**Kick-off: camera quadcopter with propeller guards**

A consumer brand wants a ready-to-fly quadcopter for beginners aged 14 and up, and we will build it under contract. Its customers learn indoors and in calm gardens. They hit walls, land hard and want to see the flight on a phone. It is a cheap product, so cost weighs on every choice. Plan for 100,000 a year.

**Targets**
- Ready to fly, it fits a box space 210 mm square and 65 mm high, guards on.
- Less than 80 g with battery and camera.
- Six minutes of hover from a 3.7 V rechargeable battery, at about 10 W.
- Enough thrust in reserve for a flip on command.
- Control at 30 m from the brand's existing 2.4 GHz handset, and live 480p video to a phone by WiFi.

**Knocks**
- Flying into a wall at 1 m/s, taken as 4.8 N on the outermost edge: nothing may touch a turning propeller.
- 100 g (gravities) at the rotors and 50 g at the battery.
- A hard landing, taken as 20 N upward from the ground.

**Fixed interfaces**
- The brand's USB charging lead ends in a two-pole BT2.0 socket.
- The battery must come with a UN 38.3 transport report.

**Use and service**
- The customer changes battery, propellers and guards without tools.
- It stands level on the floor, because its sensors are zeroed there.
- Handset and charger are separate articles and outside this project.

We have what any contract maker of small electric goods has: moulding, presswork, turning, wire forming, die cutting, printing and painting, circuit board assembly, and final assembly lines. Local suppliers offer castings, sintered parts, springs, fasteners, small motors, batteries, connectors and packaging.

**Design reasoning**

**What 80 g and 10 W leave for the rotors**

I estimate 62 g. A cautious sum of the pieces gives 71 g. I size the drive for 69 g, which leaves out the glass in the guards, and count the glass in the check at the end. Each rotor must hold 0.069 × 9.81 / 4 = 0.17 N in hover. At 100 g a pod of about 9 g pulls on its arm with 9 N, and at 50 g the 8.5 g battery pushes on its door with 4.2 N. The wall gives 4.8 N on a guard, the landing 20 N on the feet.

**Main choices**

| Question | Taken | Alternative | Why it loses |
|---|---|---|---|
| Drive | 79 mm propeller, 3:1 gear | Same propeller straight on the motor | 1.5 mN m needs 1.5 / 0.63 + 0.1 = 2.5 A; 2.5² × 0.86 ohm = 5.4 W of heat in a 7 mm can |
| | | 55 mm propeller straight on the motor | Ideal hover power is 0.92 W a rotor, against 0.64 W |
| Rotor size | 79 mm on an 85 mm square | 91 mm, which fills the 210 mm limit | Saves 13 % of ideal power, but lengthens every arm and guard and leaves the box no tray |
| Guard | Outer arc of 139° | Full ring | Neighbouring discs are 6 mm apart; two 2.8 mm rails would leave 0.2 mm a side |
| Battery access | From the tail | Hatch in the belly | The camera covers the belly |

**One pod, made four times**

The motor stands upright beside the propeller shaft, 7.8 mm inboard. A nylon carrier holds both, so one moulding sets the gear centres. The motor goes up into a sleeve from below, between four crush ribs that are 0.09 mm tight on the can. A window on each side bares the can to the air.

- **Gears:** module 0.3, 13 teeth to 39. Centres are 0.3 × 52 / 2 = 7.8 mm.
- **Torque:** hover needs about 1.5 mN m at 10,200 rpm, full throttle 2.2 mN m at 12,600 rpm. The motor gives 0.63 mN m an ampere after 0.1 A of idling: 0.63 × 0.9 × 3 × 0.9 = 1.5 mN m at 1 A, and 2.2 mN m at 1.4 A. It is rated at 1.6 A.
- **Speed:** 12,600 × 3 = 37,800 rpm, below the motor's free 55,000.
- **Bearings:** two oil-filled bushes, 15.7 mm between centres. The lower one carries about 0.5 N: 0.5 / (1.5 × 1.7) = 0.2 MPa at 1.0 m/s, far inside what sintered bronze takes. Eight ball bearings would cost more for nothing.
- **End float:** 0.3 mm, between the lower bush and a thrust pad in the gear cover. The pad backs the shaft while a propeller is pressed on.

Diagonal rotors turn the same way, so there are two hands of propeller and of motor.

**Keeping blades off walls**

The top rail's inner side stands 7.7 mm outside the blade tips. Its ends dip under the disc and pass the tips at 2 to 3 mm. Blades clear the motor tower by more than 1.5 mm.

**Shells, battery and camera**

Body and arms are two shells that meet at a level seam, with 1 mm walls. The lower arms have sides of about 1.5 mm or more where they carry the pods.

The bay is 33.4 × 17.8 × 7.9 mm at its closed end, for a 32 × 17 × 7 mm cell. A foam pad takes up the length. The door's latch bends under the tail.

The camera hangs by two screws and its four feet are the landing gear. Four skids between its roof and the bay's sides share the landing with the two screw bosses. A landing on the front feet levers the camera about its front screw: 20 × 15.4 / 6.6 = 47 N on the front skids. Even on one, of 3.6 mm², that is 13 MPa, where ABS yields at about 40.

**Materials and processes**

At 100,000 a year, and 400,000 of most pod parts, moulds pay. The shape must then draw with few slides.

| Piece | Material | Process and what it asks |
|---|---|---|
| Upper shell, lower shell | ABS | Moulded, parted at the seam; one slide draws the bay |
| Camera halves, lens holder, gear cover | ABS | Moulded, no slides |
| Carrier | PA6 | Moulded; two slides for the windows |
| Guard | PA6 with 30 % glass | Moulded, parted along each rail's widest line |
| Battery door | PA6 | Moulded; the latch must flex |
| Propellers | PP | Moulded, gated at the hub for balance |
| Wheel / pinion | Acetal / PA6 | Moulded; teeth and bore in one mould half, so they run true |
| Lamp lens | Clear PS | Moulded |
| Shaft | 304 stainless | Cold headed; each step thinner than the last |
| Bush | Bronze | Sintered; flats for the punches |
| Battery pad | Foam | Die cut |
| Two circuit boards | FR4 | Etched and reflowed |

Bought: motors, cell with protection board, switch, connectors, LEDs, lens module, WiFi aerial and 20 tapping screws of 1.4 mm.

**Current, leads and plugs**

Full throttle takes 4 × 1.4 + 0.41 = 6.0 A. The BT2.0 plug carries 9 A and the protection board opens at 7.5 A. The slide switch carries only 0.5 A, so it feeds logic, lamps and camera (0.41 A). The motors draw straight from the cell, through a fuse each and transistors whose gates are pulled low when it is off. Firmware stops the motors on a stall.

Each arm holds two motor leads and two lamp leads, plugged into the board from above. A three-core lead feeds the camera through a slot that is open to the case's seam, so the case closes over a finished lead.

**Assembly and service**

1. Lay lenses and lamps in the lower shell, screw in the flight board and plug in the lamps.
2. Press bushes and motor, with its pinion, into each carrier. Seat the carriers and plug them in.
3. Close the upper shell, turn the craft over and drive the four inner screws.
4. Drop in the shafts with their wheels, then screw on the gear covers. Their inner screws also clamp shells and carriers.
5. Screw on the finished camera and plug it in.
6. Fit battery, door, guards and propellers.

Battery, guards and propellers are meant to come off by hand. Changing a gear wheel takes two screws, once the propeller is off. A motor change means opening the upper shell to reach its plug.

**Check against the brief**

| Target | Verdict |
|---|---|
| 210 mm square, 65 mm high | Met: 185 mm and 57.6 mm |
| Under 80 g | Met as drawn: 62 g estimated, 71 g on the cautious sum. The larger cell (2.8 g), bay and fuses bring that to about 75 g, to be weighed |
| 6 minutes' hover | Missed at 71 g: for 69 g each motor needs 2.9 V at 1 A, which pulsed takes 2.9 / 3.7 = 0.78 A from the cell, so the four take 3.1 A. At 71 g that makes 3.1 × (71 / 69)^1.5 + 0.41 = 3.65 A and 0.3 Ah / 3.65 A = 4.9 min. Even 62 g falls just short: 3.1 × (62 / 69)^1.5 + 0.41 = 3.05 A gives 5.9 min. Fit a 0.4 Ah cell at least: at 75 g it gives 6.1 min, at 3.1 × (75 / 69)^1.5 + 0.41 = 3.9 A, but only if it yields its whole charge. With so little to spare, check the supplier's discharge curve at 3.9 A and time it in hover. It needs a larger bay and loads the door's latch more |
| About 10 W | Missed at 71 g: 3.65 × 3.7 = 13.5 W. At 62 g, 3.05 × 3.7 = 11.3 W. Question for the buyer: is up to 3.9 × 3.7 = 14.4 W acceptable, as even 91 mm propellers save only 13 %? |
| Flip | To be tested: thrust is (12,600 / 10,200)² = 1.5 times 69 g on a fresh cell, an estimated 1.35 on a half-used one; at 71 g these fall to 1.48 and 1.31, at 75 g to 1.4 and 1.24. Work out the height that a flip then loses; if a room lacks it, the craft needs stronger motors |
| Wall, 4.8 N | To be tested: guards of plain nylon should stay clear up to about 6 N dry, but only to about half that damp. With 30 % glass the nylon keeps about 5 GPa damp, against 3 GPa for plain nylon dry, so the limit should be about 6 × 5 / 3 = 10 N, less what the plain carriers give when damp. Test the guards damp, toward the rails' ends and for breakage too |
| 100 g at the rotors | To be tested |
| 50 g at the battery | To be tested with the larger cell: 8.5 × 0.4 / 0.3 = 11.3 g pushes with 5.6 N |
| 20 N landing | Skids hold, at 13 of about 40 MPa. The camera's case and its front screw, pulled with 27 N, are still to be worked out; impact to be tested |
| 30 m control, 480p video | To be tested; 25 kB × 20 frames is 4 Mbit/s |
| BT2.0 lead | Met: the battery's leads end in a two-pole BT2.0 plug |
| UN 38.3 | To be confirmed with the cell's supplier |
| Changes without tools | To be tested: a propeller needs about 60 N, with a finger behind the gear cover, and glass makes the guards' pegs tighter. If a hand can't manage, ease the hub's bore and the pegs' ribs |
| Stands level | Met: four feet at one height |
| Low cost | Not costed |

Three weak spots remain, all open. Past its limit the guard bends into the propeller, and only the stall cut-off and a fuse protect the motor. Blocked, it draws 3.7 / 0.86 = 4.3 A, too little to open the protection board, so each motor has its own fuse on the flight board, its rating still to be found with the rotor held on a nearly empty cell, where it draws least. A rail pushed at its end gives way sooner than in the middle, and a wall met nose first pushes 40° round toward that end, one met sideways 50°. Find the limit there; below 4.8 N, the rail and its stays must be thicker. On a sagging cell the switch carries an estimated 0.49 of its 0.5 A: it needs a higher rating, or a transistor to carry the load for it.

The model below still lacks:

- a rating for the motor fuses: no release without it
- the larger cell and its bay: no release either, nor before the buyer answers on power
- a switch of higher rating, or a transistor to carry its load

design.py (build123d, millimetres) builds the pieces and their assembly, and ends with product, the parts list, where each made piece names the folder of its shop programs. Its other words: bodies: what moves as one, the first standing still; joins: how the copies of a body hold; joints: a tree, each at 0 in the pose drawn; stops: copies that meet at the end of a range; couples: gears, screws, belts and cables; cables: drawn only; order: each copy with the way it comes from, and how far; show: about six seconds of the product at work; yearly: how many are made in a year; spec: the ratings, loads, sizes and flows of such a product; drives: what moves each axis; tools: tool points with their payload; balances: it walks, flies, swims or balances. Part 1 of 2:

FILE: design.py
"""185 mm camera quadcopter with four geared rotors and propeller guards. The nose points along +x."""
import math
from bisect import bisect
from functools import cache
from itertools import accumulate

from build123d import *


# ---- Layout. Pod sizes are about the rotor axis, with x outward along the arm; heights are above the floor.
ROTOR = 42.5  # the rotors stand on an 85 mm square
ARM_ANGLE = 40
SEAM = 29.0  # where the two shells meet
WALL = 1.0
CORNERS = {"front left": (1, 1), "front right": (1, -1), "rear right": (-1, -1), "rear left": (-1, 1)}
HAND = {c: "CW" if sx * sy > 0 else "CCW" for c, (sx, sy) in CORNERS.items()}  # propellers seen from above, motors seen on their shafts
LEAD_COLOURS = {"CW": ("dark red", "dark blue"), "CCW": ("white", "black")}  # plus and minus
BLADE_ANGLE = {"front left": 36, "front right": 20, "rear right": 119, "rear left": 120}

# ---- Body: rows of x, half width, bottom, top, fullness above and below the seam
HULL = [(-26.8, 11.6, 18.1, 36.6, 3.0, 4.5), (-16, 12.1, 18.1, 37.9, 2.8, 4.5), (-6, 12.6, 18.1, 39.0, 2.6, 4.5), (3, 12.8, 18.1, 39.4, 2.6, 4.5),
        (12, 12.3, 18.1, 38.9, 3.0, 4.5), (28, 11.6, 18.2, 36.4, 3.3, 4.5)]
HULL_ENDS = dict(start=4, end=7.5)
COCKPIT = [(-20, 3.4, 36.6), (-13, 6.0, 39.4), (-6, 8.8, 41.5), (2, 10.6, 42.6), (10, 10.6, 42.0), (16, 10.0, 40.3), (24.4, 9.0, 38.6)]  # x, half width, top
COCKPIT_FOOT = 33.0
FIN = [(-24.8, 8.9, 32.0), (-23.7, 8.7, 37.7), (-17, 8.6, 37.7), (-6, 8.2, 37.2)]  # x, y and z of the crest
GRILLE = dict(x=10.6, rows=(1, 2, 3, 6, 7, 6, 5), pitch=1.7, step=1.45, hole=0.9, recess=0.3)
GRILLE_PANEL = [(8.6, 0), (14.2, 5.9), (18.4, 6.6), (20.9, 4.2)]
EYE = ((20.9, 9.9), (24.1, 7.6), 34.4)  # the slit on each cheek: its ends and its height
CHIN_CREASE = ((27.0, 4.2), (24.4, 9.6), 25.8)  # the step on each side of the nose, under the seam: its ends and its height; it faces down
# Arms: rows of x, forward edge, waist edge, bottom, top
ARM = [(-57, -9.8, 14.6, 22.4, 39.9), (-53, -9.8, 11.4, 22.5, 39.6), (-48.5, -9.8, 8.5, 23.1, 38.5), (-44, -9.6, 7.0, 24.0, 36.9), (-40, -8.6, 6.3, 24.7, 35.7),
       (-35, -6.5, 5.8, 25.4, 34.7), (-30, -5.6, 5.5, 25.8, 34.2), (-25, -5.4, 5.4, 25.9, 33.9), (-19, -5.6, 5.6, 25.9, 33.7), (-13, -6.2, 6.2, 25.9, 33.8)]
ARM_END = [(-13, -6.2, 6.2, 25.9, 33.8), (-9, -7.0, 7.0, 25.9, 33.3), (-4, -8.2, 8.2, 26.0, 31.2)]
ARM_FULL = (2.4, 3.2)
BLEND = [(0, 2.6), (12, 2.6), (24, 2.7), (36, 2.8), (48, 2.6), (60, 2.0), (72, 1.2), (82, 0.3)]  # arm into body: angle round the arm's root from the seam, radius
ARM_ROOT_X = 12.0  # where an arm enters the body
ARM_SLOT = dict(x0=-36.6, x1=-31.8, y=1.15, wide=1.0)  # two on each rear arm
TIP_SCREW, ROOT_SCREW = -15.4, -39.5
TIP_WALL = dict(x0=-34.0, x1=-5.0, y=3.9)  # the lower shell's sides are thicker where they carry the pod
TIP_GAP = 0.03  # the carrier butts on the upper shell, which takes the push of a knock or a landing

# ---- Tapping screws 1.4, cross head
SCREW_D, PILOT, CLEAR, HEAD_ROOM = 1.4, 1.1, 1.6, 3.0
BOSS, HEAD_BOSS = 3.3, 4.9
TIP_SEAT, ROOT_SEAT, LUG_SEAT = 24.8, 27.3, 24.5

# ---- Battery bay for a 701730 pouch cell, which may be 32.5 long with its protection board and swell to 7.8, and its door
BAY = dict(rear=-12.6, front=20.8, half=8.9, floor=19.3, roof=27.2, r=1.8)  # at its closed end
BAY_DRAFT = 0.5
FLANKS, FLANK_FLOOR = [(-11.3, -5.8), (5.8, 12.2), (13.4, 19.8)], 21.4  # pockets that core the belly's sides and air the cell
DOOR = dict(half=10.1, bottom=18.3, t=1.25, lip=6.0, lip_t=1.3, play=0.05)
LATCH = dict(half=4.5, t=1.15, hook=-25.0, tip=-28.8, catch=0.8)  # 5 N at the barb; 3.5 N on its tip lets it go
CELL = dict(long=32.0, wide=17.0, thick=7.0, head=5.5, head_thick=4.2)
CELL_TAB = dict(y0=-7.9, y1=-5.1, t=0.2, long=10.0)
CELL_REAR, CELL_Z = BAY["front"] - CELL["long"], BAY["floor"] + CELL["thick"] / 2
FOAM = dict(long=9.0, wide=4.0, t=2.0, r=1.0)  # squeezed to 1.45, it holds the cell forward and the barb against its window
TAIL_FLOOR = 27.55
BAY_TOP = 28.6
SKIDS, SKID_Y = [(-12.0, -8.5), (11.0, 15.0)], (7.3, 8.3)  # a landing goes from the camera's inner ribs through these into the bay's sides

# ---- Flight board
BOARD_Z, BOARD_T, BOARD_CORNER = 31.8, 0.8, 1.0
BOARD_OUTLINE = [(19.0, 8.0), (14.2, 8.0), (14.2, 11.4), (9.8, 15.5), (-9.8, 15.5), (-14.2, 11.4), (-14.2, 8.0), (-22.5, 8.0)]  # the left half
BOARD_SCREWS = [(sx * 7.0, sy * 13.6) for sx, sy in CORNERS.values()]
AERIAL_HOLE = (17.6, 0)
SWITCH_AT, CAMERA_SOCKET_AT = (0, -12.9), (0, 12.9)
SWITCH_THROW, SWITCH_HANDLE = 2.0, 11.5  # the handle stands 2.7 proud of the shell, for a fingertip
CAMERA_SOCKET = dict(long=5.5, wide=3.2, high=4.2, grip=10.0)  # Molex PicoBlade 53047, three poles at 1.25 mm
BATTERY_SOCKET = dict(mouth=HULL[0][0], long=9.0, wide=6.4, high=BOARD_Z - BAY_TOP, deep=4.0, grip=7.5, pitch=2.6)  # BT2.0, its mouth in the tail
ARM_SOCKET = dict(y=9.4, wide=4.2, back=2.0, wall=0.5, pitch=1.2, lead=0.9)  # two poles, mated from above; the leads leave level, toward the waist
MOTOR_SOCKET = dict(x=10.0, long=4.5, high=1.55)  # Molex Pico-EZmate 78171
LAMP_SOCKET = dict(x=4.4, long=4.3, high=1.4)  # JST ACH, so that no lamp's plug fits a motor's socket

# ---- Pod
DRUM_X, DRUM_R = -0.8, 9.3
CHIN_X, CHIN_R = -8.2, 5.3
DRUM_BOTTOM, DRUM_SEAM, DECK_EDGE, DECK_TOP, TOWER_TOP = 21.4, 25.8, 30.5, 32.3, 44.7
CARRIER_FOOT = 27.5
LUG_X, LUG_W, LUG_BOTTOM, LUG_TOP = 10.1, 4.8, 22.6, 30.8
TUBE_D, SLEEVE_D, SLEEVE_ROOF, TOWER_EDGE = 7.4, 9.1, 0.65, 0.5
WINDOW = dict(x0=-9.6, x1=-7.8, z0=35.6, z1=43.2)
SOCKET_R, SOCKET_ANGLE, SOCKET_D, SOCKET_TOP = 6.3, 49, 4.6, 35.2
PEG_D, PEG_LONG, PEG_RIBS, PEG_RIB = 2.8, 3.8, 6, 0.3  # narrow crush ribs, 0.06 tight: a thumb's 20 N a peg in plain nylon, more with glass

# ---- Drive: 7 x 16 coreless motor, one spur stage, 1.5 mm shaft in two bushes
MODULE, PINION_Z, WHEEL_Z, SHIFT, BACKLASH = 0.3, 13, 39, 0.3, 0.1
RATIO = WHEEL_Z / PINION_Z
MOTOR_X = -MODULE * (PINION_Z + WHEEL_Z) / 2
MOTOR_D, MOTOR_LONG, MOTOR_SHAFT, MOTOR_FACE = 7.0, 16.0, 1.0, 27.1
MOTOR_RIBS = (-143, -45, 45, 143)  # crush ribs along the whole can
PINION_BOTTOM, PINION_WIDE, PINION_TIGHT = 23.9, 2.5, 0.05
WHEEL_BOTTOM, WHEEL_WIDE, WHEEL_HUB = 24.3, 1.8, 2.9
SHAFT_D, SHAFT_HEAD = 1.5, (2.8, 0.6)
WHEEL_SEAT, HUB_SEAT = 1.8, 1.3  # over the knurls: the wheel passes over the journal, and the tip passes through the bushes
THRUST_PAD = WHEEL_BOTTOM - SHAFT_HEAD[1] - 0.1  # on the gear cover: it backs the shaft while a propeller is pressed on
BUSH_D, BUSH_BORE, BUSH_LONG, BUSH_PROUD = 4.6, 1.58, 1.7, 0.1

# ---- Propeller: rows of radius, leading edge, trailing edge and their heights above the hub's foot
HUB_FOOT, HUB_D, HUB_HIGH, HUB_DIMPLE = 45.1, 3.3, 5.0, 0.2
HUB_BORE, HUB_TIGHT = 3.9, 0.06  # 60 N press it home, 0.2 clear of the bush; the shaft has 0.3 of end float
SHAFT_LONG = HUB_FOOT + HUB_BORE - WHEEL_BOTTOM
BLADE = [(0, 2.2, -2.2, 4.65, 4.65), (3, 2.5, -2.6, 5.0, 4.2), (7, 2.8, -5.4, 5.1, 2.8), (11, 2.9, -9.0, 5.1, 1.3), (13, 2.9, -9.9, 5.05, 0.95), (16, 2.9, -9.4, 5.0, 1.1),
         (26, 2.8, -6.7, 4.8, 2.0), (36, 2.5, -3.9, 4.5, 2.9), (38.4, 1.9, -2.9, 4.3, 3.15), (39.5, 0.6, -1.2, 3.95, 3.55)]
BLADE_T = 0.76  # the least that fills in PP
CAMBER = 0.055

# ---- Guard: centre lines of one side, as angle from the arm, radius and height
RAIL = [(0, 48.6, 56.2), (15, 48.6, 56.1), (30, 48.6, 55.8), (45, 48.6, 55.3), (58, 48.6, 54.7), (65, 48.5, 54.0), (69.5, 47.3, 52.0), (69.5, 45.0, 49.0), (65, 42.6, 46.0),
        (56, 39.7, 43.2), (48, 37.2, 41.6), (43, 35.2, 40.6)]
SPOKE = [(SOCKET_ANGLE, SOCKET_R, 36.8), (45.5, 14, 36.9), (43.8, 22, 37.6), (43.2, 29, 38.9), RAIL[-1]]
STAY = [RAIL[-1], (38, 39.0, 42.0), (32, 42.8, 44.3), (25.5, 45.9, 47.6), (20.3, 47.7, 51.7), (17.6, 48.6, 56.05)]
RAIL_D, SPOKE_D, STAY_D, WEB_T, CAP_HIGH = 2.8, 3.0, 2.3, 2.1, 3.4
WEB = [((24.6, 25.5), 46.0, 47.7), ((20.8, 25.5), 47.5, 51.6), ((18.2, 25.5), 48.5, 55.9)]  # angles from and to, radius, height

# ---- Arm lamps
LAMP = dict(x0=-28.6, x1=-19.8, wide=3.8, bottom=25.7, seat=27.2, led=-26.4, axis=30.15)
LED_LEGS = 2.5

# ---- Camera
CAM = dict(rear=-16.5, front=25.4, half=11.8, r=3.6, bottom=1.4, seam=6.8, shoulder=11.2, top=16.3)
CAM_ROOF = dict(rear=-13.5, front=16.5, half=8.6, r=2.5)
CAM_PAD = dict(rear=-11.2, front=12.0, half=6.6, top=18.0)
CAM_VENTS = (-8, -4.5, -1)
CAM_MOUNTS, CAM_MOUNT_Z = (-7.8, 6.4), 14.7
CAM_WIRES = [(x, 8.3) for x in (2.0, 3.5, 5.0)]  # plus, minus, shutter
CAM_SLOT = (CAM_WIRES[0][0] - 0.8, CAM_WIRES[-1][0] + 0.8, 8.3, 10.6)  # for the supply lead, open to the seam: its ends, its inner edge and the top of the tongue that shuts it
CAM_STUD = (22.2, 24.8, 6.8, 9.0)  # a small peak on each side of the hood
COAX_PAD, COAX_EXIT = (-2.9, -7.0), (24.7, -8.3)
TAIL_SOCKET_X = 11.9
CAM_SCREWS = [(20.4, 8.6), (20.4, -8.6)]
CAM_BOARD = dict(rear=-14.2, front=16.4, half=9.6, z=5.9, t=0.8, r=2.0, hole=5.3)
CAM_RIBS = (-11.0, 13.0)
AERIAL = dict(y=-14.3, d=5.4, rear=-16.0, front=14.0)
LENS_Z, LENS_BLOCK = 5.8, dict(rear=23.2, front=27.4, half=5.2, bottom=1.9, top=9.9)
LENS_WING = dict(half=6.25, bottom=3.8, t=1.0, tight=0.04)
LENS_BASE = (8.0, 2.0)  # OV2640 module, square and deep
LENS_BROW = 1.2
LENS_NOSE = dict(x=29.4, d=7.4, aperture=3.5)
FRONT_FOOT = (20.6, 23.0, 2.6, 5.1)
REAR_FOOT = (-12.6, -10.2, 5.2, 7.7)  # so that it rests level while the gyro is zeroed
TAIL_SLOT = (22.2, 23.6, -4.0, 4.0)  # above the lens, where its flexible tail shows


# ---- Shapes that the pieces share
def lean(degrees):
    return math.tan(math.radians(degrees))


def polar(angle, radius, z=0.0):
    return Vector(radius * math.cos(math.radians(angle)), radius * math.sin(math.radians(angle)), z)


def pod(corner):
    """Where a pod stands: on its rotor axis, x outward along the arm."""
    sx, sy = CORNERS[corner]
    along = polar(ARM_ANGLE, 1)
    return Location((sx * ROTOR, sy * ROTOR, 0), (0, 0, math.degrees(math.atan2(sy * along.Y, sx * along.X))))


def on_arms(*shapes, corners=CORNERS):
    return [pod(c) * s for c in corners for s in shapes]


def pin(d, z0, z1, at=(0, 0), draft=0.7):
    """A boss or core pin, d across at z0, that narrows toward z1 (or widens, with a negative draft)."""
    plane, long = Plane((*at, z0), x_dir=(1, 0, 0), z_dir=(0, 0, z1 - z0)), abs(z1 - z0)
    return Solid.make_cone(d / 2, d / 2 - long * lean(draft), long, plane) if draft else Solid.make_cylinder(d / 2, long, plane)


def fluted(d, z0, z1, count, deep, wide, at=(0, 0)):
    """A pin with round flutes along it: a straight knurl, or as a hole a seat with crush ribs."""
    r = wide * wide / (8 * deep) + deep / 2
    return pin(d, z0, z1, at, 0).cut(*(pin(2 * r, z0, z1, tuple(Vector(*at) + polar(360 * (k + 0.5) / count, d / 2 - deep + r))[:2], 0) for k in range(count)))


def frame(x0, x1, y0, y1, z, r=0.0):
    """A level rectangle with round corners."""
    wire = Wire.make_polygon([(x0, y0, z), (x1, y0, z), (x1, y1, z), (x0, y1, z)])
    return wire.fillet_2d(r, wire.vertices()) if r else wire


def pad(x0, x1, y0, y1, z0, z1, r=0.0, draft=1.0):
    """A rib, pad or pocket with these sizes at z0, that narrows toward z1 (or widens, with a negative draft)."""
    (x0, x1), (y0, y1), less = sorted((x0, x1)), sorted((y0, y1)), abs(z1 - z0) * lean(draft)
    if not draft:
        return Solid.extrude(Face(frame(x0, x1, y0, y1, z0, r)), (0, 0, z1 - z0))
    return Solid.make_loft([frame(x0, x1, y0, y1, z0, r), frame(x0 + less, x1 - less, y0 + less, y1 - less, z1, r and max(r - less, 0.1))], ruled=True)


def along_x(shape):
    """Lays a shape down so that its x, y, z become y, z, x."""
    return Plane.YZ.location * shape


def teardrop(z, less=0.0, chin=CHIN_X):
    """The plan of a pod's drum: a circle round the wheel that runs out over the pinion."""
    big, small = DRUM_R - less, CHIN_R - less
    angle = 90 + math.degrees(math.asin((big - small) / (DRUM_X - chin)))
    a, b = (lambda t: Vector(DRUM_X, 0, z) + polar(t, big)), (lambda t: Vector(chin, 0, z) + polar(t, small))
    return Wire([Edge.make_three_point_arc(a(-angle), a(0), a(angle)), Edge.make_line(a(angle), b(angle)),
                 Edge.make_three_point_arc(b(angle), b(180), b(-angle)), Edge.make_line(b(-angle), a(-angle))])


def section(x, y0, y1, top, n, foot, slope):
    """Half an outline across x, standing on the level foot: n = 2 is an ellipse, 5 nearly square. It leans in by slope."""
    y, half, high = (y0 + y1) / 2, (y1 - y0) / 2, top - foot
    tilt = min(slope * abs(high), 0.6 * half)
    turns = [k * math.pi / 400 for k in range(401)]
    rise = [abs(math.sin(t)) ** (2 / n) if 0 < k < 400 else 0 for k, t in enumerate(turns)]
    fine = [Vector(x, y + (half - tilt * r) * math.copysign(abs(math.cos(t)) ** (2 / n), math.cos(t)), foot + high * r) for t, r in zip(turns, rise)]
    run = [0, *accumulate((b - a).length for a, b in zip(fine, fine[1:]))]
    spots = [(bisect(run, s := run[-1] * k / 12) - 1, s) for k in range(1, 12)]
    points = [fine[0], *(fine[i] + (fine[i + 1] - fine[i]) * ((s - run[i]) / (run[i + 1] - run[i])) for i, s in spots), fine[-1]]
    ways = [Vector(0, -tilt, way * high).normalized() * (run[-1] / 12) for way in (1, -1)]
    return Wire([Edge.make_spline(points, ways, parameters=list(range(13)), scale=False), Edge.make_line((x, y0, foot), (x, y1, foot))])


def even(rows, count):
    """Rows at even steps, on curves that pass through the given ones and never overshoot them."""
    steps = [math.hypot(b[0] - a[0], max(abs(v - u) for u, v in zip(a[1:4], b[1:4]))) for a, b in zip(rows, rows[1:])]
    rates = [[(v - u) / h for u, v in zip(a, b)] for a, b, h in zip(rows, rows[1:], steps)]
    slopes = [rates[0], *([2 * p * q / (p + q) if p * q > 0 else 0 for p, q in zip(a, b)] for a, b in zip(rates, rates[1:])), rates[-1]]
    out = []
    for i in range(count):
        s, k = i * sum(steps) / (count - 1), 0
        while k < len(steps) - 1 and s > steps[k]:
            s, k = s - steps[k], k + 1
        t, h = s / steps[k], steps[k]
        out.append([(1 + 2 * t) * (1 - t) ** 2 * a + t * (1 - t) ** 2 * h * p + t * t * (3 - 2 * t) * b + t * t * (t - 1) * h * q for a, b, p, q in zip(rows[k], rows[k + 1], slopes[k], slopes[k + 1])])
    return out


def dome(row, depth, foot):
    """Rows that close an end over depth."""
    x, y0, y1, top, n = row
    return [(x + depth * (1 - math.sqrt(1 - f * f)), y0 * f, y1 * f, foot + (top - foot) * f, n) for f in (0.2, 0.3, 0.4, 0.5, 0.6, 0.7, 0.8, 0.87, 0.93, 0.97, 0.99, 1)]


def sculpt(rows, foot=SEAM, wall=0.0, start=0, end=0, count=20, past=0.5):
    """Half a smooth body along x through rows of x, y0, y1, top, n; start and end are the depths of round ends. With wall: the room inside it, which reaches past the foot."""
    side = math.copysign(1, rows[0][3] - foot)
    near = lambda rs: [(rs[max(k - 1, 0)], rs[min(k + 1, len(rs) - 1)]) for k in range(len(rs))]
    rows = [(r[0], *(r[i] + way * wall * math.hypot(1, (b[i] - a[i]) / (b[0] - a[0])) for i, way in ((1, 1), (2, -1), (3, -side))), r[4]) for r, (a, b) in zip(rows, near(rows))]
    if start:
        rows = dome((rows[0][0] + wall, *rows[0][1:]), start - wall, foot) + rows[1:]
    if end:
        rows = rows[:-1] + dome((rows[-1][0] - wall, *rows[-1][1:]), wall - end, foot)[::-1]
    rows = even(rows, count)
    steep = [min(math.hypot(1, max(abs(b[1] - a[1]), abs(b[2] - a[2])) / (b[0] - a[0])), 4) for a, b in near(rows)]
    return Solid.make_loft([section(*r, foot - side * past * bool(wall), lean(1.5) * s) for r, s in zip(rows, steep)])


def hull(side, wall=0.0):
    return sculpt([(x, -w, w, *((top, above) if side > 0 else (bottom, below))) for x, w, bottom, top, above, below in HULL], wall=wall, count=30, **HULL_ENDS)


def cockpit(wall=0.0):
    return sculpt([(x, -w, w, top, 2.4) for x, w, top in COCKPIT], COCKPIT_FOOT, wall, end=6, count=22)


def arm(rows, side, wall=0.0, count=15):
    return sculpt([(x, y0, y1, top if side > 0 else bottom, ARM_FULL[side < 0]) for x, y0, y1, bottom, top in rows], wall=wall, count=count, past=0.4)


def tip_cut(x, way):
    """All that lies beyond x along the arm, behind a face that leans for draft."""
    return pad(x, x + way * 20, -15, 15, SEAM - 1, SEAM + 12, draft=-0.6)


def cross(one):
    """The front left arm, cut off at the waist and mirrored into all four."""
    front = (pod("front left") * one) & pad(0, 80, 2, 80, 0, 60, draft=0)
    left = front.fuse(front.mirror(Plane.YZ)).clean()
    return [left, left.mirror(Plane.XZ)]


def both_sides(*shapes):
    return [*shapes, *(s.mirror(Plane.XZ) for s in shapes)]


def blend(body, limb, way, side):
    """The fillet that a rolling ball leaves between the body and a left arm, front (way 1) or rear."""
    faces = [s.faces().filter_by(GeomType.BSPLINE).sort_by(SortBy.AREA)[-1] for s in (body, limb)]
    pivot, ball, cuts = Vector(way * ARM_ROOT_X, 0, SEAM), Vector(way * 24, 16, SEAM), []
    for turn, radius in BLEND:
        across = Vector(0, 0, side).rotate(Axis.Y, -way * side * turn)
        ball -= across * (ball - pivot).dot(across)
        for _ in range(5):
            a, b = (ball - face.closest_points(ball)[0] for face in faces)
            u, v = a.normalized(), b.normalized()
            ball += (v.cross(across) * (radius - a.length) + across.cross(u) * (radius - b.length)) / u.dot(v.cross(across))
        u, v = (Vector(w.X, w.Y, w.Z if turn else 0).normalized() for w in (u, v))
        middle = (u + v).normalized()
        arc, heel = [ball - w * (radius + 0.06) for w in (u, middle, v)], ball - middle * (radius / u.dot(middle) + 2)
        cuts.append(Wire([Edge.make_three_point_arc(*arc), Edge.make_line(arc[2], heel), Edge.make_line(heel, arc[0])]))
    return Solid.make_loft(cuts)


def blends(side):
    front = pod("front left") * arm(ARM, side)
    return both_sides(blend(hull(side), front, 1, side), blend(hull(side), front.mirror(Plane.YZ), -1, side))


def tail_notch(z0, z1):
    """Where the shells close round the battery's socket"""
    b = BATTERY_SOCKET
    return pad(b["mouth"] - 1, b["mouth"] + 2.5, -b["wide"] / 2 - 0.1, b["wide"] / 2 + 0.1, z0, z1, draft=-1)


# ---- Upper shell
def fin():
    """A tail fin: a wedge on the hull's shoulder whose crest rises to a point."""
    cut = lambda x, y, z: Wire.make_polygon([(x, y + 0.2 + 0.33 * (z - 30), 30), (x, y + 0.2 + 0.24 * (z - 30), z - 0.4 * (z - 30)), (x, y + 0.2, z), (x, y - 0.25, z), (x, y - 5, z - 0.22 * (z - 30)), (x, y - 5.4, 30)])
    return Solid.make_loft([cut(*row) for row in FIN], ruled=True)


@cache
def upper_skin():
    with BuildPart() as skin:
        add(hull(1))
        add(cockpit())
        add(both_sides(fin()))
        add(cross(arm(ARM + ARM_END[1:2], 1, count=17) - tip_cut(ARM[-1][0], 1)))
        add(blends(1))
    return skin.part


@cache
def upper_room():
    with BuildPart() as room:
        add(hull(1, WALL))
        add(cockpit(WALL + GRILLE["recess"]))
        add(cross(arm(ARM, 1, WALL) - tip_cut(ARM[-1][0] - WALL, 1)))
    return room.part


@cache
def upper_bosses():
    """Two screw bosses in each arm, of which the inner one enters a cup of the lower shell, and a rib between them that holds the lamp down. Inside"""
    low = LAMP["axis"] + 2.02
    rib = pad(ROOT_SCREW, TIP_SCREW, -0.47, 0.47, low, 36, draft=-0.6) & Plane.XZ.location * Solid.extrude(Face(Wire.make_polygon([(-45, 30, -1), (-14, 30, -1), (-14, 33.2, -1), (-26, 33.4, -1), (-35, 34.2, -1), (-45, 36, -1)])), (0, 0, 2))
    return on_arms(rib, pin(BOSS, SEAM, 33.1, (TIP_SCREW, 0), -1.2), pin(BOSS, SEAM - 0.6, 35.0, (ROOT_SCREW, 0), -1.2))


@cache
def upper_pilots():
    return on_arms(pin(PILOT, SEAM - 0.3, TIP_SEAT + 7.6, (TIP_SCREW, 0), 0), pin(PILOT, SEAM - 0.9, ROOT_SEAT + 6.4, (ROOT_SCREW, 0), 0)) + [tail_notch(BOARD_Z + 0.1, SEAM - 0.3)]


@cache
def upper_openings():
    """The grille with its sunk panel, the slits on the cheeks and the slots of the rear arms."""
    g, s = GRILLE, ARM_SLOT
    outline = Wire.make_polygon([(x, y, 36.5) for x, y in GRILLE_PANEL + [(x, -y) for x, y in GRILLE_PANEL[:0:-1]]])
    panel = Solid.extrude(Face(outline.fillet_2d(1.8, outline.vertices())), (0, 0, 8)) - Pos(0, 0, -g["recess"]) * cockpit()
    holes = [pin(g["hole"], 35.2, 44, (g["x"] + i * g["step"], (k - (n - 1) / 2) * g["pitch"]), -0.5) for i, n in enumerate(g["rows"]) for k in range(n)]
    a, b = Vector(*EYE[0], EYE[2]), Vector(*EYE[1], EYE[2] - 0.7)
    eye = Plane(a, x_dir=b - a, z_dir=(b - a).cross(Vector(0, 0, 1)).cross(b - a)).location * pad(-0.6, (b - a).length + 0.9, 0.3, 3, 0, 3, 0.8, -14)
    slots = [pad(s["x0"], s["x1"], y - s["wide"] / 2, y + s["wide"] / 2, 32.5, 37, 0.3, -1) for y in (s["y"], -s["y"])]
    return [panel.fuse(*holes), *both_sides(eye), *on_arms(*slots, corners=("rear right", "rear left"))]


def make_upper_shell():
    with BuildPart() as shell:
        add(upper_skin())
        add(upper_room(), mode=Mode.SUBTRACT)
        add(upper_bosses())
        add(upper_pilots(), mode=Mode.SUBTRACT)
        add(upper_openings(), mode=Mode.SUBTRACT)
    return shell.part


# ---- Lower shell
def cover_tab(z0, z1):
    """The gear cover's tab under the arm, and its seat."""
    return pad(TIP_SCREW - 2.2, CHIN_X - 2, -2.2, 2.2, z0, z1, 2.1)


@cache
def lower_skin():
    with BuildPart() as skin:
        add(hull(-1))
        add(blends(-1))
        add(pad(-40, BAY["rear"] - 0.4, -20, 20, TAIL_FLOOR - 0.1, 10, draft=-1), mode=Mode.SUBTRACT)  # the belly ends at the bay's mouth
        add(cross(arm(ARM + ARM_END[1:], -1, count=18)))
        add(on_arms(Solid.make_loft([teardrop(SEAM), teardrop(DRUM_SEAM, 0.06)], ruled=True)))
        add(on_arms(cover_tab(DRUM_SEAM + 0.6, DRUM_SEAM)))
        add([pin(3.7, 18.8, CAM_MOUNT_Z, (x, 0)) for x in CAM_MOUNTS])
        add(both_sides(*(pad(*ends, *SKID_Y, 19.2, CAM["top"], 0.3, 0.6) for ends in SKIDS)))
    return skin.part


@cache
def bay(reach=20):
    """The room for the cell, and the way to it under the tail."""
    b, half = BAY, DOOR["half"] + 0.3
    return along_x(pad(-b["half"], b["half"], b["floor"], b["roof"], b["front"], b["rear"], b["r"], -BAY_DRAFT).fuse(pad(-half, half, 16, TAIL_FLOOR, b["rear"], b["rear"] - reach, draft=-BAY_DRAFT)))


def bay_faces(x):
    """The heights of the bay's floor and roof at x."""
    more = (BAY["front"] - x) * lean(BAY_DRAFT)
    return BAY["floor"] - more, BAY["roof"] + more


def catch_window():
    """The window in the tail's floor that the door's barb rises into."""
    return pad(LATCH["hook"] - DOOR["play"], LATCH["hook"] + 2.2, -LATCH["half"] - 0.2, LATCH["half"] + 0.2, TAIL_FLOOR - 0.3, BAY_TOP + 0.5, draft=-1)


def creases(wall=0.0):
    """The step on each side of the nose; with wall, the same step inside."""
    a, b = (Vector(*end, CHIN_CREASE[2]) for end in CHIN_CREASE[:2])
    return both_sides(Plane(a, x_dir=b - a, z_dir=(0, 0, 1)).location * pad(-1, (b - a).length + 1, -3, wall - 0.25, wall, -5, draft=-2))


@cache
def lower_room():
    b, w = BAY, TIP_WALL
    flanks = both_sides(*(pad(x0, x1, b["half"] - 0.4, 14, FLANK_FLOOR, SEAM, draft=-1) for x0, x1 in FLANKS))
    with BuildPart() as room:
        add(hull(-1, WALL))
        add(pad(-40, b["front"] + WALL, -20, 20, 24.4, 10, draft=-1).cut(*flanks), mode=Mode.SUBTRACT)
        add(pad(-40, b["rear"] + 1.2, -20, 20, BAY_TOP, 10, draft=-1).cut(*flanks), mode=Mode.SUBTRACT)
        add(cross(arm(ARM + ARM_END[1:2], -1, WALL, 17).cut(*both_sides(pad(w["x0"], w["x1"], w["y"], 10, SEAM, 25, draft=-0.6)))))
        add(pad(-30, b["rear"] + 1.2, -DOOR["half"] - 1.5, DOOR["half"] + 1.5, BAY_TOP, 20, draft=-1).cut(*flanks), mode=Mode.SUBTRACT)
        add(pad(-30, b["front"] + WALL, -b["half"] - 1.3, b["half"] + 1.3, BAY_TOP, 17, 0, -1).cut(*flanks), mode=Mode.SUBTRACT)  # the bay's walls and roof
        add(pad(FLANKS[-1][1] + 0.15, b["front"] + WALL, -12, 12, BAY_TOP, 17, 0, -1), mode=Mode.SUBTRACT)  # its end wall runs into the hull's sides
        add(creases(WALL), mode=Mode.SUBTRACT)
        add([*on_arms(pin(HEAD_BOSS + 0.8, 26.2, 22, (ROOT_SCREW, 0), -0.7)), *(pin(BOSS + 0.3, 26.2, 22, at, -0.7) for at in BOARD_SCREWS)], mode=Mode.SUBTRACT)  # the feet of the cups and posts
    return room.part


@cache
def lower_bosses():
    """Posts for the flight board, screw bosses, and a seat for each lamp's lens."""
    p = LAMP
    cup = pin(HEAD_BOSS + 0.6, SEAM, 25.5, (ROOT_SCREW, 0), -0.7) - pin(BOSS + 0.24, SEAM - 0.6, SEAM + 1, (ROOT_SCREW, 0), -1.2)
    seat = pad(p["x0"] - 1.4, p["x1"] + 2.4, -2.9, 2.9, p["seat"], 26.5, 0.8, -1)
    rib = pad(ROOT_SCREW + 2.2, p["x0"] - 1.2, -0.47, 0.47, SEAM - 0.7, 26.1, draft=-0.6)
    return [*on_arms(pin(4.0, SEAM - 1, 26.4, (TIP_SCREW, 0), -0.7), cup, seat, rib), *(pin(BOSS, BOARD_Z, 26, at, -0.7) for at in BOARD_SCREWS)]


@cache
def lower_pilots():
    """Pilot holes in the posts, the window for the door's barb and the notch for the battery's socket."""
    return [pin(PILOT, BOARD_Z + 0.3, BOARD_Z - 4.0, at, 0) for at in BOARD_SCREWS] + [catch_window(), tail_notch(BAY_TOP, SEAM + 0.3)]


def counterbore(at, seat, bottom, top):
    return pin(HEAD_ROOM, seat, bottom, at, -0.7).fuse(pin(CLEAR, seat - 0.1, top, at, 0))


@cache
def lower_openings():
    """The drums' bores, screw holes, windows for the lamps, the switch and the camera's plug, and the creases of the nose."""
    p = LAMP
    bore = Solid.make_loft([teardrop(SEAM, WALL), teardrop(DRUM_SEAM - 0.5, WALL - 0.05)], ruled=True)
    lamp = pad(p["x0"], p["x1"], -p["wide"] / 2, p["wide"] / 2, 25, p["seat"], 1.2, 0)
    ports = both_sides(pad(-4.5, 4.5, BAY["half"] + 1.25, CAMERA_SOCKET_AT[1] + 1.95, BAY_TOP + 0.1, 19, 0.6, -1))
    return [*on_arms(bore, lamp, pin(CLEAR, DRUM_SEAM - 0.3, SEAM - 1, (TIP_SCREW, 0), 0), counterbore((ROOT_SCREW, 0), ROOT_SEAT, 23, SEAM - 0.6)), *ports, *creases(),
            *(pin(PILOT, CAM_MOUNT_Z - 1, CAM_MOUNT_Z + 3.55, (x, 0), 0) for x in CAM_MOUNTS)]


def make_lower_shell():
    with BuildPart() as shell:
        add(lower_skin())
        add(lower_room(), mode=Mode.SUBTRACT)
        add(lower_bosses())
        add(lower_pilots(), mode=Mode.SUBTRACT)
        add(lower_openings(), mode=Mode.SUBTRACT)
        add(bay(), mode=Mode.SUBTRACT)
    return shell.part


# ---- Pod
def lug(z0, z1, draft):
    return pad(DRUM_X + DRUM_R - 3.2, LUG_X + LUG_W / 2, -LUG_W / 2, LUG_W / 2, z0, z1, LUG_W / 2 - 0.1, draft)


@cache
def motor_bore():
    """The seat of a 7 mm can, which goes in from below, between crush ribs and up to a shoulder; the room for its leads, and the groove that takes them down into the arm. Inside"""
    at, end, roof, ramp = (MOTOR_X, 0), MOTOR_FACE + MOTOR_LONG, TOWER_TOP - SLEEVE_ROOF, CARRIER_FOOT + 1.2
    ribs = [Location((*at, 0), (0, 0, angle)) * pad(3, 5, -0.2, 0.2, ramp - 1, end + 1, draft=-0.55) for angle in MOTOR_RIBS]
    seat = pin(MOTOR_D + 0.06, end, CARRIER_FOOT - 0.5, at, -0.55).cut(*ribs).fuse(pin(MOTOR_D - 0.09, ramp, end, at, 0), pin(MOTOR_D - 0.09, ramp, ramp - 1, at, -12))
    return seat.fuse(pin(5.2, end, roof, at, 1), pad(MOTOR_X - 4.12, MOTOR_X - 1.5, -0.62, 0.62, roof, SEAM - 1, draft=-0.55))


def tower(shape):
    """Rounds the top edge."""
    return shape.fillet(TOWER_EDGE, shape.faces().sort_by(Axis.Z)[-1].edges())


def motor_window(side, reach=6.0):
    w = WINDOW
    return Plane.XZ.location * pad(w["x0"], w["x1"], w["z0"], w["z1"], -side * 0.5, -side * reach, 0.7, -1)


def make_carrier():
    seat = BUSH_LONG - BUSH_PROUD
    with BuildPart() as carrier:
        # deck, hollow from below, with a lip that enters the drum
        with BuildSketch(Plane.XZ.shift_origin((DRUM_X, 0, 0))):
            Polygon((0, DECK_TOP), (0, DECK_TOP - 1), (3.6, DECK_TOP - 1), (7.3, DECK_EDGE - 0.3), (7.4, SEAM - 1.1), (DRUM_R - WALL - 0.16, SEAM - 1.1), (DRUM_R - WALL - 0.11, SEAM),
                    (DRUM_R, SEAM), (DRUM_R - 0.05, DECK_EDGE), (4.2, DECK_TOP), align=None)
        revolve(axis=Axis((DRUM_X, 0, 0), (0, 0, 1)))
        # the arm's last piece, and a tongue that the shells clamp
        add(arm(ARM[-2:-1] + ARM_END, 1, count=7) - tip_cut(ARM_END[0][0] + TIP_GAP, -1) - pin(14.8, SEAM - 1, DECK_EDGE - 0.4, (DRUM_X, 0), 1))
        add(pad(TIP_SCREW - 1.9, MOTOR_X, -2.6, 2.6, SEAM, SEAM - 1, 1.6))
        # shaft tube, closed motor sleeve, the web between them and the rib for the leads
        for d, foot, x in ((TUBE_D, 6.9, 0), (SLEEVE_D, 8.8, MOTOR_X)):
            add([tower(pin(d, SEAM + 0.8, TOWER_TOP, (x, 0), 0.65)), pin(foot, SEAM + 0.9, CARRIER_FOOT, (x, 0), 1)])
        add([pad(MOTOR_X, 0, -2.7, 2.7, SEAM + 0.8, TOWER_TOP - 0.2, draft=0.8), pad(MOTOR_X, 0, -2.1, 2.1, SEAM + 0.9, CARRIER_FOOT)])
        add(tower(pad(MOTOR_X - 5.05, MOTOR_X - 2, -1.65, 1.65, SEAM + 0.8, TOWER_TOP, 0.9, 0.65)))
        # sockets for the guard, and the lug that the gear cover is screwed to
        for s in (1, -1):
            add(Rot(0, 0, s * SOCKET_ANGLE) * pad(1, SOCKET_R + SOCKET_D / 2, -SOCKET_D / 2, SOCKET_D / 2, DECK_EDGE - 0.15, SOCKET_TOP, SOCKET_D / 2 - 0.1).cut(pin(TUBE_D - 1, SEAM, DECK_TOP - 0.5)))
            add(pin(PEG_D, SOCKET_TOP, SOCKET_TOP - PEG_LONG - 0.2, tuple(polar(s * SOCKET_ANGLE, SOCKET_R))[:2], 0), mode=Mode.SUBTRACT)
        add(lug(SEAM, LUG_TOP, 1) - pin(2 * DRUM_R - 1.6, SEAM - 1, DECK_TOP, (DRUM_X, 0), 0))
        add(lug(SEAM, DRUM_SEAM, 0.7) - pin(2 * DRUM_R + 0.24, SEAM, DRUM_SEAM - 1, (DRUM_X, 0), -0.7))
        # bush seats, bores and screw holes
        add([pin(BUSH_D - 0.09, TOWER_TOP - seat, TOWER_TOP, draft=0), pin(BUSH_D - 0.09, CARRIER_FOOT + seat, CARRIER_FOOT, draft=0), pin(3.9, TOWER_TOP - 1, CARRIER_FOOT + 1, draft=0.7)], mode=Mode.SUBTRACT)
        add([motor_bore(), motor_window(1), motor_window(-1), pad(MOTOR_X - 5, MOTOR_X - 1.5, -2.2, 2.2, SEAM - 1, CARRIER_FOOT - 1, draft=-1)], mode=Mode.SUBTRACT)
        add(pad(MOTOR_X - 4.5, MOTOR_X - 3.2, -1.05, 1.05, SEAM - 1, SEAM - 0.4, draft=35), mode=Mode.SUBTRACT)  # eases the leads out of their groove
        add([pin(PILOT, DRUM_SEAM, LUG_SEAT + 5.6, (LUG_X, 0), 0), pin(CLEAR, SEAM - 1, SEAM, (TIP_SCREW, 0), 0)], mode=Mode.SUBTRACT)
    return carrier.part


def make_gear_cover():
    knee, chin = DRUM_SEAM - 1.1, CHIN_X + 2.7
    with BuildPart() as cover:
        add(Solid.make_loft([teardrop(DRUM_SEAM, 0.06), teardrop(knee, 0.1), teardrop(DRUM_BOTTOM + 0.5, 0.3, chin + 0.1), teardrop(DRUM_BOTTOM, 0.75, chin + 0.1)], ruled=True))
        add([lug(DRUM_SEAM, LUG_BOTTOM, 0.7), cover_tab(DRUM_SEAM, TIP_SEAT)])
        hollow = Solid.make_loft([teardrop(DRUM_SEAM, WALL), teardrop(knee + 0.45, WALL + 0.12), teardrop(DRUM_BOTTOM + WALL, WALL + 0.35, chin)], ruled=True)
        # the thrust pad on crossed ribs, and two posts that keep the motor up in its sleeve
        ribs = [pad(-long, long, -wide, wide, THRUST_PAD - 0.15, DRUM_BOTTOM, draft=-1) for long, wide in ((15, 0.45), (0.45, 15))]
        post = lambda y1, z1, draft: pad(MOTOR_X - 0.5, MOTOR_X + 0.5, 2.75, y1, DRUM_SEAM, z1, draft=draft)
        add(hollow.cut(*ribs, pin(2.2, THRUST_PAD, DRUM_BOTTOM, draft=-1), *both_sides(post(7, DRUM_BOTTOM, -0.6))), mode=Mode.SUBTRACT)
        add(both_sides(post(4.15, MOTOR_FACE - 0.05, 1)))
        # four tabs that centre it in the drum
        for angle in (-112, -60, 60, 112):
            place = Location((DRUM_X, 0, 0), (0, 0, angle))
            add([place * pad(7.3, DRUM_R - 0.7, -0.9, 0.9, DRUM_BOTTOM + 0.8, DRUM_SEAM, draft=0.6), place * pad(7.34, DRUM_R - WALL - 0.07, -0.86, 0.86, DRUM_SEAM, DRUM_SEAM + 1.1, draft=1)])
        add([counterbore((LUG_X, 0), LUG_SEAT, LUG_BOTTOM - 2, DRUM_SEAM), pin(CLEAR, TIP_SEAT, DRUM_SEAM, (TIP_SCREW, 0), 0)], mode=Mode.SUBTRACT)
    return cover.part


# ---- Propeller
def blade_rows():
    """Both blades, from tip to tip."""
    rows = even(BLADE, 19)
    return [(-r, -trail, -lead, z_trail, z_lead) for r, lead, trail, z_lead, z_trail in rows[:0:-1]] + [tuple(r) for r in rows]


def blade_section(r, y1, y0, z1, z0):
    """A cambered plate with round edges."""
    lead, trail = Vector(r, y1, z1), Vector(r, y0, z0)
    along = (lead - trail).normalized()
    up = Vector(1, 0, 0).cross(along)
    nose, crown = min(0.6, (y1 - y0) / 3), (lead + trail) / 2 + up * CAMBER * max(y1 - y0 - 4, 0)
    front, back = ([end + up * s * BLADE_T / 2 for s in (1, -1)] for end in (lead - along * nose, trail + along * nose))
    edge = lambda a, b, way: Edge.make_bezier(a, a + way * nose * 4 / 3, b + way * nose * 4 / 3, b)
    side = lambda a, b, s: Edge.make_bezier(a, (crown + up * s * BLADE_T / 2) * 2 - (a + b) / 2, b)
    return Wire([side(back[0], front[0], 1), edge(front[0], front[1], along), side(front[1], back[1], -1), edge(back[1], back[0], -along)])


@cache
def make_propeller_ccw():
    with BuildPart() as propeller:
        add(Solid.make_loft([blade_section(*row) for row in blade_rows()]))
        add(pin(HUB_D, HUB_HIGH - 0.4, 0, draft=1))
        add([pin(HUB_SEAT - HUB_TIGHT, 0, HUB_BORE, draft=0), pin(1.0, HUB_HIGH - HUB_DIMPLE, HUB_HIGH + 1, draft=-5), pin(HUB_SEAT + 0.3, 0, 0.4, draft=30)], mode=Mode.SUBTRACT)
    return propeller.part


def make_propeller_cw():
    with BuildPart() as propeller:
        add(make_propeller_ccw())
        mirror(about=Plane.XZ, mode=Mode.REPLACE)
    return propeller.part


# ---- Guard
@cache
def guard_lines():
    """The centre lines of the rail, and of the spoke and stay on one side."""
    rail = [polar(-a, r, z) for a, r, z in RAIL[:0:-1]] + [polar(*p) for p in RAIL]
    return [Edge.make_spline(points) for points in (rail, [polar(*p) for p in SPOKE], [polar(*p) for p in STAY])]


def rod(line, d):
    return Solid.sweep(Face(Wire.make_circle(d / 2, Plane(line @ 0, z_dir=line % 0))), Wire([line]))


def web_section(angles, radius, z):
    a, b = polar(angles[0], radius, z), polar(angles[1], radius, z)
    return Plane(a, x_dir=b - a, z_dir=(0, 0, 1)).location * frame(-0.5, (b - a).length + 0.6, -WEB_T / 2, WEB_T / 2, 0, 0.45)


@cache
def guard_members():
    """The rail with a knuckle at each end, and on each side a spoke, a stay, the web at the stay's head, and a capped peg with crush ribs."""
    rail, spoke, stay = guard_lines()
    eye = tuple(spoke @ 0)[:2]
    cap, tip = pin(SOCKET_D, SOCKET_TOP, SOCKET_TOP + CAP_HIGH, eye, 1.5), SOCKET_TOP - PEG_LONG
    ribs = [Location((*eye, 0), (0, 0, 360 * k / PEG_RIBS)) * pad(1, PEG_D, -PEG_RIB / 2, PEG_RIB / 2, SOCKET_TOP, tip, draft=0.6) for k in range(PEG_RIBS)]
    peg = pin(PEG_D - 0.06, SOCKET_TOP, tip, eye, 0.6).fuse(*ribs) & pin(PEG_D + 0.06, SOCKET_TOP, tip, eye, 0) & pin(PEG_D - 0.5, tip, SOCKET_TOP, eye, -40)
    return [[rod(rail, RAIL_D)], *(both_sides(member) for member in (
        Pos(rail @ 1) * Solid.make_sphere(SPOKE_D / 2 + 0.15), rod(spoke, SPOKE_D), rod(stay, STAY_D), Solid.make_loft([web_section(*row) for row in WEB]),
        cap.fillet(0.5, cap.edges().sort_by(Axis.Z)[-1:]), peg))]


def make_guard():
    with BuildPart() as guard:
        for members in guard_members():
            add(members)
    return guard.part


# ---- Drive
def teeth(count, shift):
    """The outline of an involute spur gear, 20 degrees, with a tooth on +x."""
    pitch = MODULE * count / 2
    base, tip, root = pitch * math.cos(math.radians(20)), pitch + MODULE * (1 + shift), pitch - MODULE * (1.35 - shift)
    involute = lambda r: (lambda a: math.tan(a) - a)(math.acos(min(base / r, 1)))
    half = lambda r: math.degrees((MODULE * (math.pi / 2 + 2 * shift * lean(20)) - BACKLASH / 2) / (2 * pitch) + involute(pitch) - involute(r))
    low, edges = max(base, root), []
    for k in range(count):
        at = lambda r, s, k=k: polar(360 * k / count + s * half(r), r)
        flank = lambda s: [Edge.make_three_point_arc(at(low, s), at((low + tip) / 2, s), at(tip, s))] + ([Edge.make_line(at(root, s), at(low, s))] if low > root else [])
        edges += [*flank(-1), Edge.make_line(at(tip, -1), at(tip, 1)), *flank(1), Edge.make_three_point_arc(at(root, 1), polar(360 * (k + 0.5) / count, root - 0.02), at(root, -1, k + 1))]
    return Face(Wire(edges))


def make_wheel():
    with BuildPart() as wheel:
        extrude(teeth(WHEEL_Z, -SHIFT), WHEEL_WIDE, dir=(0, 0, 1))
        add(pin(9.0, 0.9, WHEEL_WIDE, draft=-2), mode=Mode.SUBTRACT)
        add(pin(3.6, 0.9, WHEEL_HUB, draft=1))
        with PolarLocations(3.15, 5):
            Cylinder(0.8, 2, mode=Mode.SUBTRACT)
        add([pin(WHEEL_SEAT - 0.06, 0, WHEEL_HUB, draft=0), pin(WHEEL_SEAT + 0.2, 0, 0.3, draft=30)], mode=Mode.SUBTRACT)
    return wheel.part


def make_pinion():
    with BuildPart() as pinion:
        extrude(teeth(PINION_Z, SHIFT), PINION_WIDE, dir=(0, 0, 1))
        add([pin(MOTOR_SHAFT - PINION_TIGHT, 0, PINION_WIDE, draft=0), pin(MOTOR_SHAFT + 0.25, PINION_WIDE, PINION_WIDE - 0.3, draft=30)], mode=Mode.SUBTRACT)
    return pinion.part


def shaft_knurls():
    """The diameter and the ends of the knurls under the wheel and the propeller, from the head's face."""
    return [(WHEEL_SEAT, 0.4, WHEEL_HUB - 0.4), (HUB_SEAT, HUB_FOOT - WHEEL_BOTTOM + 0.4, SHAFT_LONG - 0.3)]


def shaft_profile():
    """Radius and height from the head's face: wheel's seat, journal and tip, each thinner than the last."""
    (head, high), seat, r, tip, step = SHAFT_HEAD, WHEEL_SEAT / 2, SHAFT_D / 2, HUB_SEAT / 2, HUB_FOOT - WHEEL_BOTTOM
    return [(0, -high), (head / 2 - 0.2, -high), (head / 2, 0.2 - high), (head / 2, 0), (seat, 0), (seat, WHEEL_HUB - 0.4), (r, WHEEL_HUB - 0.1), (r, step - 0.25), (tip, step),
            (tip, SHAFT_LONG - 0.3), (tip - 0.17, SHAFT_LONG), (0, SHAFT_LONG)]


def make_shaft():
    with BuildPart() as shaft:
        with BuildSketch(Plane.XZ):
            Polygon(*shaft_profile(), align=None)
        revolve(axis=Axis.Z)
        for d, z0, z1 in shaft_knurls():
            add(pin(d + 0.2, z0, z1, draft=0) - fluted(d, z0, z1, 12, 0.04, d / 8), mode=Mode.SUBTRACT)
    return shaft.part


def bush_rim(z0, z1):
    return fluted(BUSH_D, z0, z1, 12, 0.1, 0.5)


def make_bush():
    """Oil-filled bronze, with a straight knurl that the nylon seat flows into; each chamfer ends in a flat for the punch."""
    r, bore, c, flat = BUSH_D / 2, BUSH_BORE / 2, 0.15, 0.2
    with BuildPart() as bush:
        with BuildSketch(Plane.XZ):
            Polygon((bore, 0), (r - flat - 2 * c, 0), (r - flat, c), (r, c), (r, BUSH_LONG - c), (r - flat, BUSH_LONG - c), (r - flat - 2 * c, BUSH_LONG), (bore, BUSH_LONG), align=None)
        revolve(axis=Axis.Z)
        add(bush_rim(-1, BUSH_LONG + 1), mode=Mode.INTERSECT)
    return bush.part


def make_motor():
    """The can, from its front face up to the end cap."""
    with BuildPart() as motor:
        Cylinder(MOTOR_D / 2, MOTOR_LONG, align=(Align.CENTER, Align.CENTER, Align.MIN))
        for end, size in ((0, 0.25), (-1, 0.4)):
            chamfer(motor.faces().sort_by(Axis.Z)[end].edges(), size)
        add(pin(2.6, 0, -0.6, draft=0))
        add(pin(MOTOR_SHAFT + 0.04, -0.6, MOTOR_LONG - 1.5, draft=0), mode=Mode.SUBTRACT)
    return motor.part


def make_motor_shaft():
    """Ordered with its end knurled for the pinion."""
    tip = PINION_BOTTOM - MOTOR_FACE
    with BuildPart() as shaft:
        add([fluted(MOTOR_SHAFT, tip, tip + PINION_WIDE, 10, 0.04, 0.18), pin(MOTOR_SHAFT, tip + PINION_WIDE, MOTOR_LONG - 1.55, draft=0)])
    return shaft.part


# ---- Battery and its door
def make_battery():
    c, t = CELL, CELL_TAB
    with BuildPart() as cell:
        add(pad(-c["wide"] / 2, c["wide"] / 2, -c["thick"] / 2, c["thick"] / 2, c["head"], c["long"], 2.2, 0))
        add(pad(0.4 - c["wide"] / 2, c["wide"] / 2 - 0.4, -c["head_thick"] / 2, c["head_thick"] / 2, 0, c["head"], 1.2, 0))
        add(pad(t["y0"], t["y1"], -t["t"] / 2, t["t"] / 2, 0, -t["long"], draft=0))
    return cell.part


def make_battery_door():
    """A plate with four long lips that fit the bay closely, a grip, notches for the leads and the pull tab, and a barbed spring arm that lies under the tail."""
    d, k = DOOR, LATCH
    x, top = BAY["rear"] - d["play"], TAIL_FLOOR - d["play"]
    floor, roof = bay_faces(x)
    half, hook, tip, end = BAY["half"] + roof - BAY["roof"] - d["play"], k["hook"], k["tip"], x + d["lip"]
    back, under = (lambda at: top + (x - at) * lean(0.6)), (lambda at: top - k["t"] + (x - at) * lean(1.2))
    crest = back(hook) + d["play"] + k["catch"]
    with BuildSketch(Plane.XZ) as side:
        Polygon((x - 1, top), (hook + 2, back(hook + 2)), (hook + 0.4, crest), (hook, crest), (hook, back(hook)), (tip, back(hook) - 0.04), (tip, under(tip)), (x - 1, under(x - 1)), align=None)
    latch = extrude(side.sketch, 12, both=True) & along_x(pad(-k["half"], k["half"], top - 4, top + 4, x, tip - 1, draft=0.6))
    spigot = pad(-half, half, floor + d["play"], roof - d["play"], x, end, BAY["r"] + 0.3, BAY_DRAFT)
    spigot = spigot.chamfer(0.3, None, spigot.faces().sort_by(Axis.Z)[-1].edges()) & pad(-8.2, 8.2, 0, 40, x, 0, draft=0.6)
    lips = along_x(spigot.cut(pad(-12, 12, floor + d["lip_t"], roof - d["lip_t"], x, 0, draft=-0.6), pad(-3.5, 3.5, 0, 40, x, 0, draft=-0.6)))
    outline = [(d["half"] - 2.6, d["bottom"]), (d["half"] - 0.8, d["bottom"] + 0.9), (d["half"], d["bottom"] + 2.6), (d["half"], top)]
    with BuildPart() as door:
        with BuildSketch(Plane.YZ.offset(x)):
            Polygon(*outline, *((-y, z) for y, z in outline[::-1]), align=None)
        extrude(amount=-d["t"])
        add([latch, *lips.solids()])
        add(along_x(pad(-2.8, 2.8, floor + 1, floor + 2.1, x - d["t"], x - d["t"] - 1.6, 0.4)))
        add(both_sides(along_x(pad(4.9, d["half"] + 1, CELL_Z - 0.8, CELL_Z + 0.8, x + 0.1, x - 2, 0.7, -1))), mode=Mode.SUBTRACT)
    return door.part


def make_battery_pad():
    """Self-adhesive foam on the door, drawn at its free thickness."""
    with BuildPart() as foam:
        with BuildSketch():
            RectangleRounded(FOAM["long"], FOAM["wide"], FOAM["r"])
        extrude(amount=FOAM["t"])
    return foam.part

# ---- Lamps
def make_lamp_lens():
    """A clear plug in the arm's underside, with a flange and a cradle for a 3 mm LED."""
    p = LAMP
    top = p["seat"] + 1.0
    with BuildPart() as lens:
        add(pad(p["x0"] - 0.02, p["x1"] + 0.02, -p["wide"] / 2 - 0.02, p["wide"] / 2 + 0.02, p["seat"], p["bottom"], 1.22, 0))
        fillet(lens.faces().sort_by(Axis.Z)[0].edges(), 0.4)
        add(pad(p["x0"] - 0.8, p["x1"] + 0.8, -2.6, 2.6, p["seat"], top, 1.2))
        add(pad(p["x0"] + 1, p["x1"] - 1, -0.9, 0.9, top, p["bottom"] + 1.1, 0.8), mode=Mode.SUBTRACT)
        add(pad(p["led"] + 1.1, p["led"] + 3.4, -2.5, 2.5, top, p["axis"] - 0.1).fuse(pad(p["led"] + 1.1, p["led"] + 3.4, -1.2, 1.2, top, p["bottom"] + 1, draft=0)))
        add(along_x(pin(3.06, p["led"], p["led"] + 5, (0, p["axis"]), 0)), mode=Mode.SUBTRACT)
    return lens.part


def make_led():
    with BuildPart() as led:
        with BuildSketch(Plane.XZ):
            with BuildLine():
                Polyline((1.5, 3.66), (1.5, 1), (1.9, 1), (1.9, 0), (0, 0), (0, 5.16))
                RadiusArc((0, 5.16), (1.5, 3.66), 1.5)
            make_face()
        revolve(axis=Axis.Z)
        add([pad(s * 1.0, s * 1.5, -0.25, 0.25, 0, -LED_LEGS, draft=0) for s in (1, -1)])
    return led.part


# ---- Boards, bare, and the bought parts on them that a hand reaches
def flight_board_outline():
    return BOARD_OUTLINE + [(x, -y) for x, y in BOARD_OUTLINE[::-1]]


def make_flight_board():
    with BuildPart() as board:
        with BuildSketch() as plan:
            Polygon(*flight_board_outline(), align=None)
            fillet(plan.vertices(), BOARD_CORNER)
            with Locations(*BOARD_SCREWS):
                Circle(CLEAR / 2, mode=Mode.SUBTRACT)
        extrude(amount=BOARD_T)
    return board.part


def make_camera_board():
    b = CAM_BOARD
    with BuildPart() as board:
        with BuildSketch():
            with Locations(((b["rear"] + b["front"]) / 2, 0)):
                RectangleRounded(b["front"] - b["rear"], 2 * b["half"], b["r"])
            with Locations(*[(x, 0) for x in CAM_MOUNTS]):
                Circle(b["hole"] / 2, mode=Mode.SUBTRACT)
        extrude(amount=b["t"])
    return board.part


def box(long, wide, z0, z1):
    return pad(-long / 2, long / 2, -wide / 2, wide / 2, z0, z1, draft=0)


def make_switch():
    """SS-12D00 G8 slide switch, hanging from z = 0."""
    with BuildPart() as case:
        add(box(8.6, 3.6, 0, -3.5))
        add([box(3.6 + SWITCH_THROW, 2.7, -1.5, -3.0), box(1.5 + SWITCH_THROW + 0.04, 1.6, -3.0, -3.5)], mode=Mode.SUBTRACT)
    return case.part


def make_switch_slider():
    with BuildPart() as slider:
        add([box(3.5, 2.6, -1.55, -2.95), box(1.5, 1.5, -2.95, -SWITCH_HANDLE)])
    return slider.part


def key(long, wide, z0, z1):
    """The keyed outline of a plug, with one corner off."""
    corners = [(-long / 2, -wide / 2), (long / 2, -wide / 2), (long / 2, wide / 2 - 0.6), (long / 2 - 0.6, wide / 2), (-long / 2, wide / 2)]
    return Solid.extrude(Face(Wire.make_polygon([(x, y, z0) for x, y in corners])), (0, 0, z1 - z0))


def make_battery_socket():
    """Built along z from its mouth, with y toward the board."""
    b = BATTERY_SOCKET
    with BuildPart() as housing:
        add(box(b["wide"], b["high"], 0, b["long"]))
        add(key(b["wide"] - 1, b["high"] - 1, 0, b["deep"]), mode=Mode.SUBTRACT)
    return housing.part


def make_battery_plug():
    """Its body stands free behind the tail, with a ridge for finger and thumb."""
    b = BATTERY_SOCKET
    with BuildPart() as housing:
        add([key(b["wide"] - 0.97, b["high"] - 0.97, 0, b["deep"]), box(b["wide"], b["high"], 0, -b["grip"]), box(b["wide"] + 1, b["high"], 1.2 - b["grip"], -b["grip"])])
    return housing.part


def make_camera_socket():
    c = CAMERA_SOCKET
    with BuildPart() as housing:
        add(box(c["long"], c["wide"], 0, -c["high"]))
        add(key(c["long"] - 1.1, c["wide"] - 1, -1, -c["high"]), mode=Mode.SUBTRACT)
    return housing.part


def make_camera_plug():
    c = CAMERA_SOCKET
    with BuildPart() as housing:
        add([key(c["long"] - 1.07, c["wide"] - 0.97, -1, -c["high"]), box(c["long"] - 0.4, c["wide"] - 0.3, -c["high"], -c["grip"])])
    return housing.part


def arm_key(size, tight=0.0):
    """The plug of a motor or lamp, whose leads leave toward -y."""
    a = ARM_SOCKET
    return Pos(0, a["back"] - size["long"] / 2) * key(a["wide"] - 2 * a["wall"] + tight, size["long"] - 2 * a["wall"] + tight, 0.25, size["high"])


def arm_socket(size):
    a = ARM_SOCKET
    with BuildPart() as housing:
        add(pad(-a["wide"] / 2, a["wide"] / 2, a["back"] - size["long"], a["back"], 0, size["high"], draft=0))
        add([arm_key(size), pad(-0.9, 0.9, 0, -size["long"], a["lead"] - 0.3, size["high"], draft=0)], mode=Mode.SUBTRACT)
    return housing.part


def arm_plug(size):
    with BuildPart() as housing:
        add(arm_key(size, 0.03))
    return housing.part


def make_motor_socket():
    return arm_socket(MOTOR_SOCKET)


def make_motor_plug():
    return arm_plug(MOTOR_SOCKET)


def make_lamp_socket():
    return arm_socket(LAMP_SOCKET)


def make_lamp_plug():
    return arm_plug(LAMP_SOCKET)


def make_lens_module():
    """Image sensor in its square base, with a 5 mm lens barrel along z."""
    square, deep = LENS_BASE
    with BuildPart() as module:
        add([box(square, square, 0, -deep), pin(5.0, 0, 2.5, draft=0), pin(4.7, 2.5, LENS_NOSE["x"] - LENS_BLOCK["rear"] - 1.2, draft=0)])
        add(Pos(0, 0, LENS_NOSE["x"] - LENS_BLOCK["rear"] - 2.6) * Solid.make_sphere(1.9))
    return module.part


def make_aerial():
    """Sleeve aerial for the WiFi link."""
    with BuildPart() as aerial:
        add(pin(AERIAL["d"] - 2 * WALL - 0.24, 0, AERIAL["front"] - AERIAL["rear"] - 2 * WALL - 0.4, draft=0))
        fillet(aerial.edges().filter_by(GeomType.CIRCLE), 0.85)
    return aerial.part


def make_screw(long):
    with BuildPart() as screw:
        with BuildSketch(Plane.XZ):
            Polygon((0, -long), (0.15, -long), (SCREW_D / 2, 1.12 - long), (SCREW_D / 2, 0), (1.35, 0), (1.35, 0.67), (0.95, 1.16), (0, 1.16), align=None)
        revolve(axis=Axis.Z)
        add([pad(-0.75, 0.75, -0.18, 0.18, 1.16, 0.5, draft=8), pad(-0.18, 0.18, -0.75, 0.75, 1.16, 0.5, draft=8)], mode=Mode.SUBTRACT)
    return screw.part
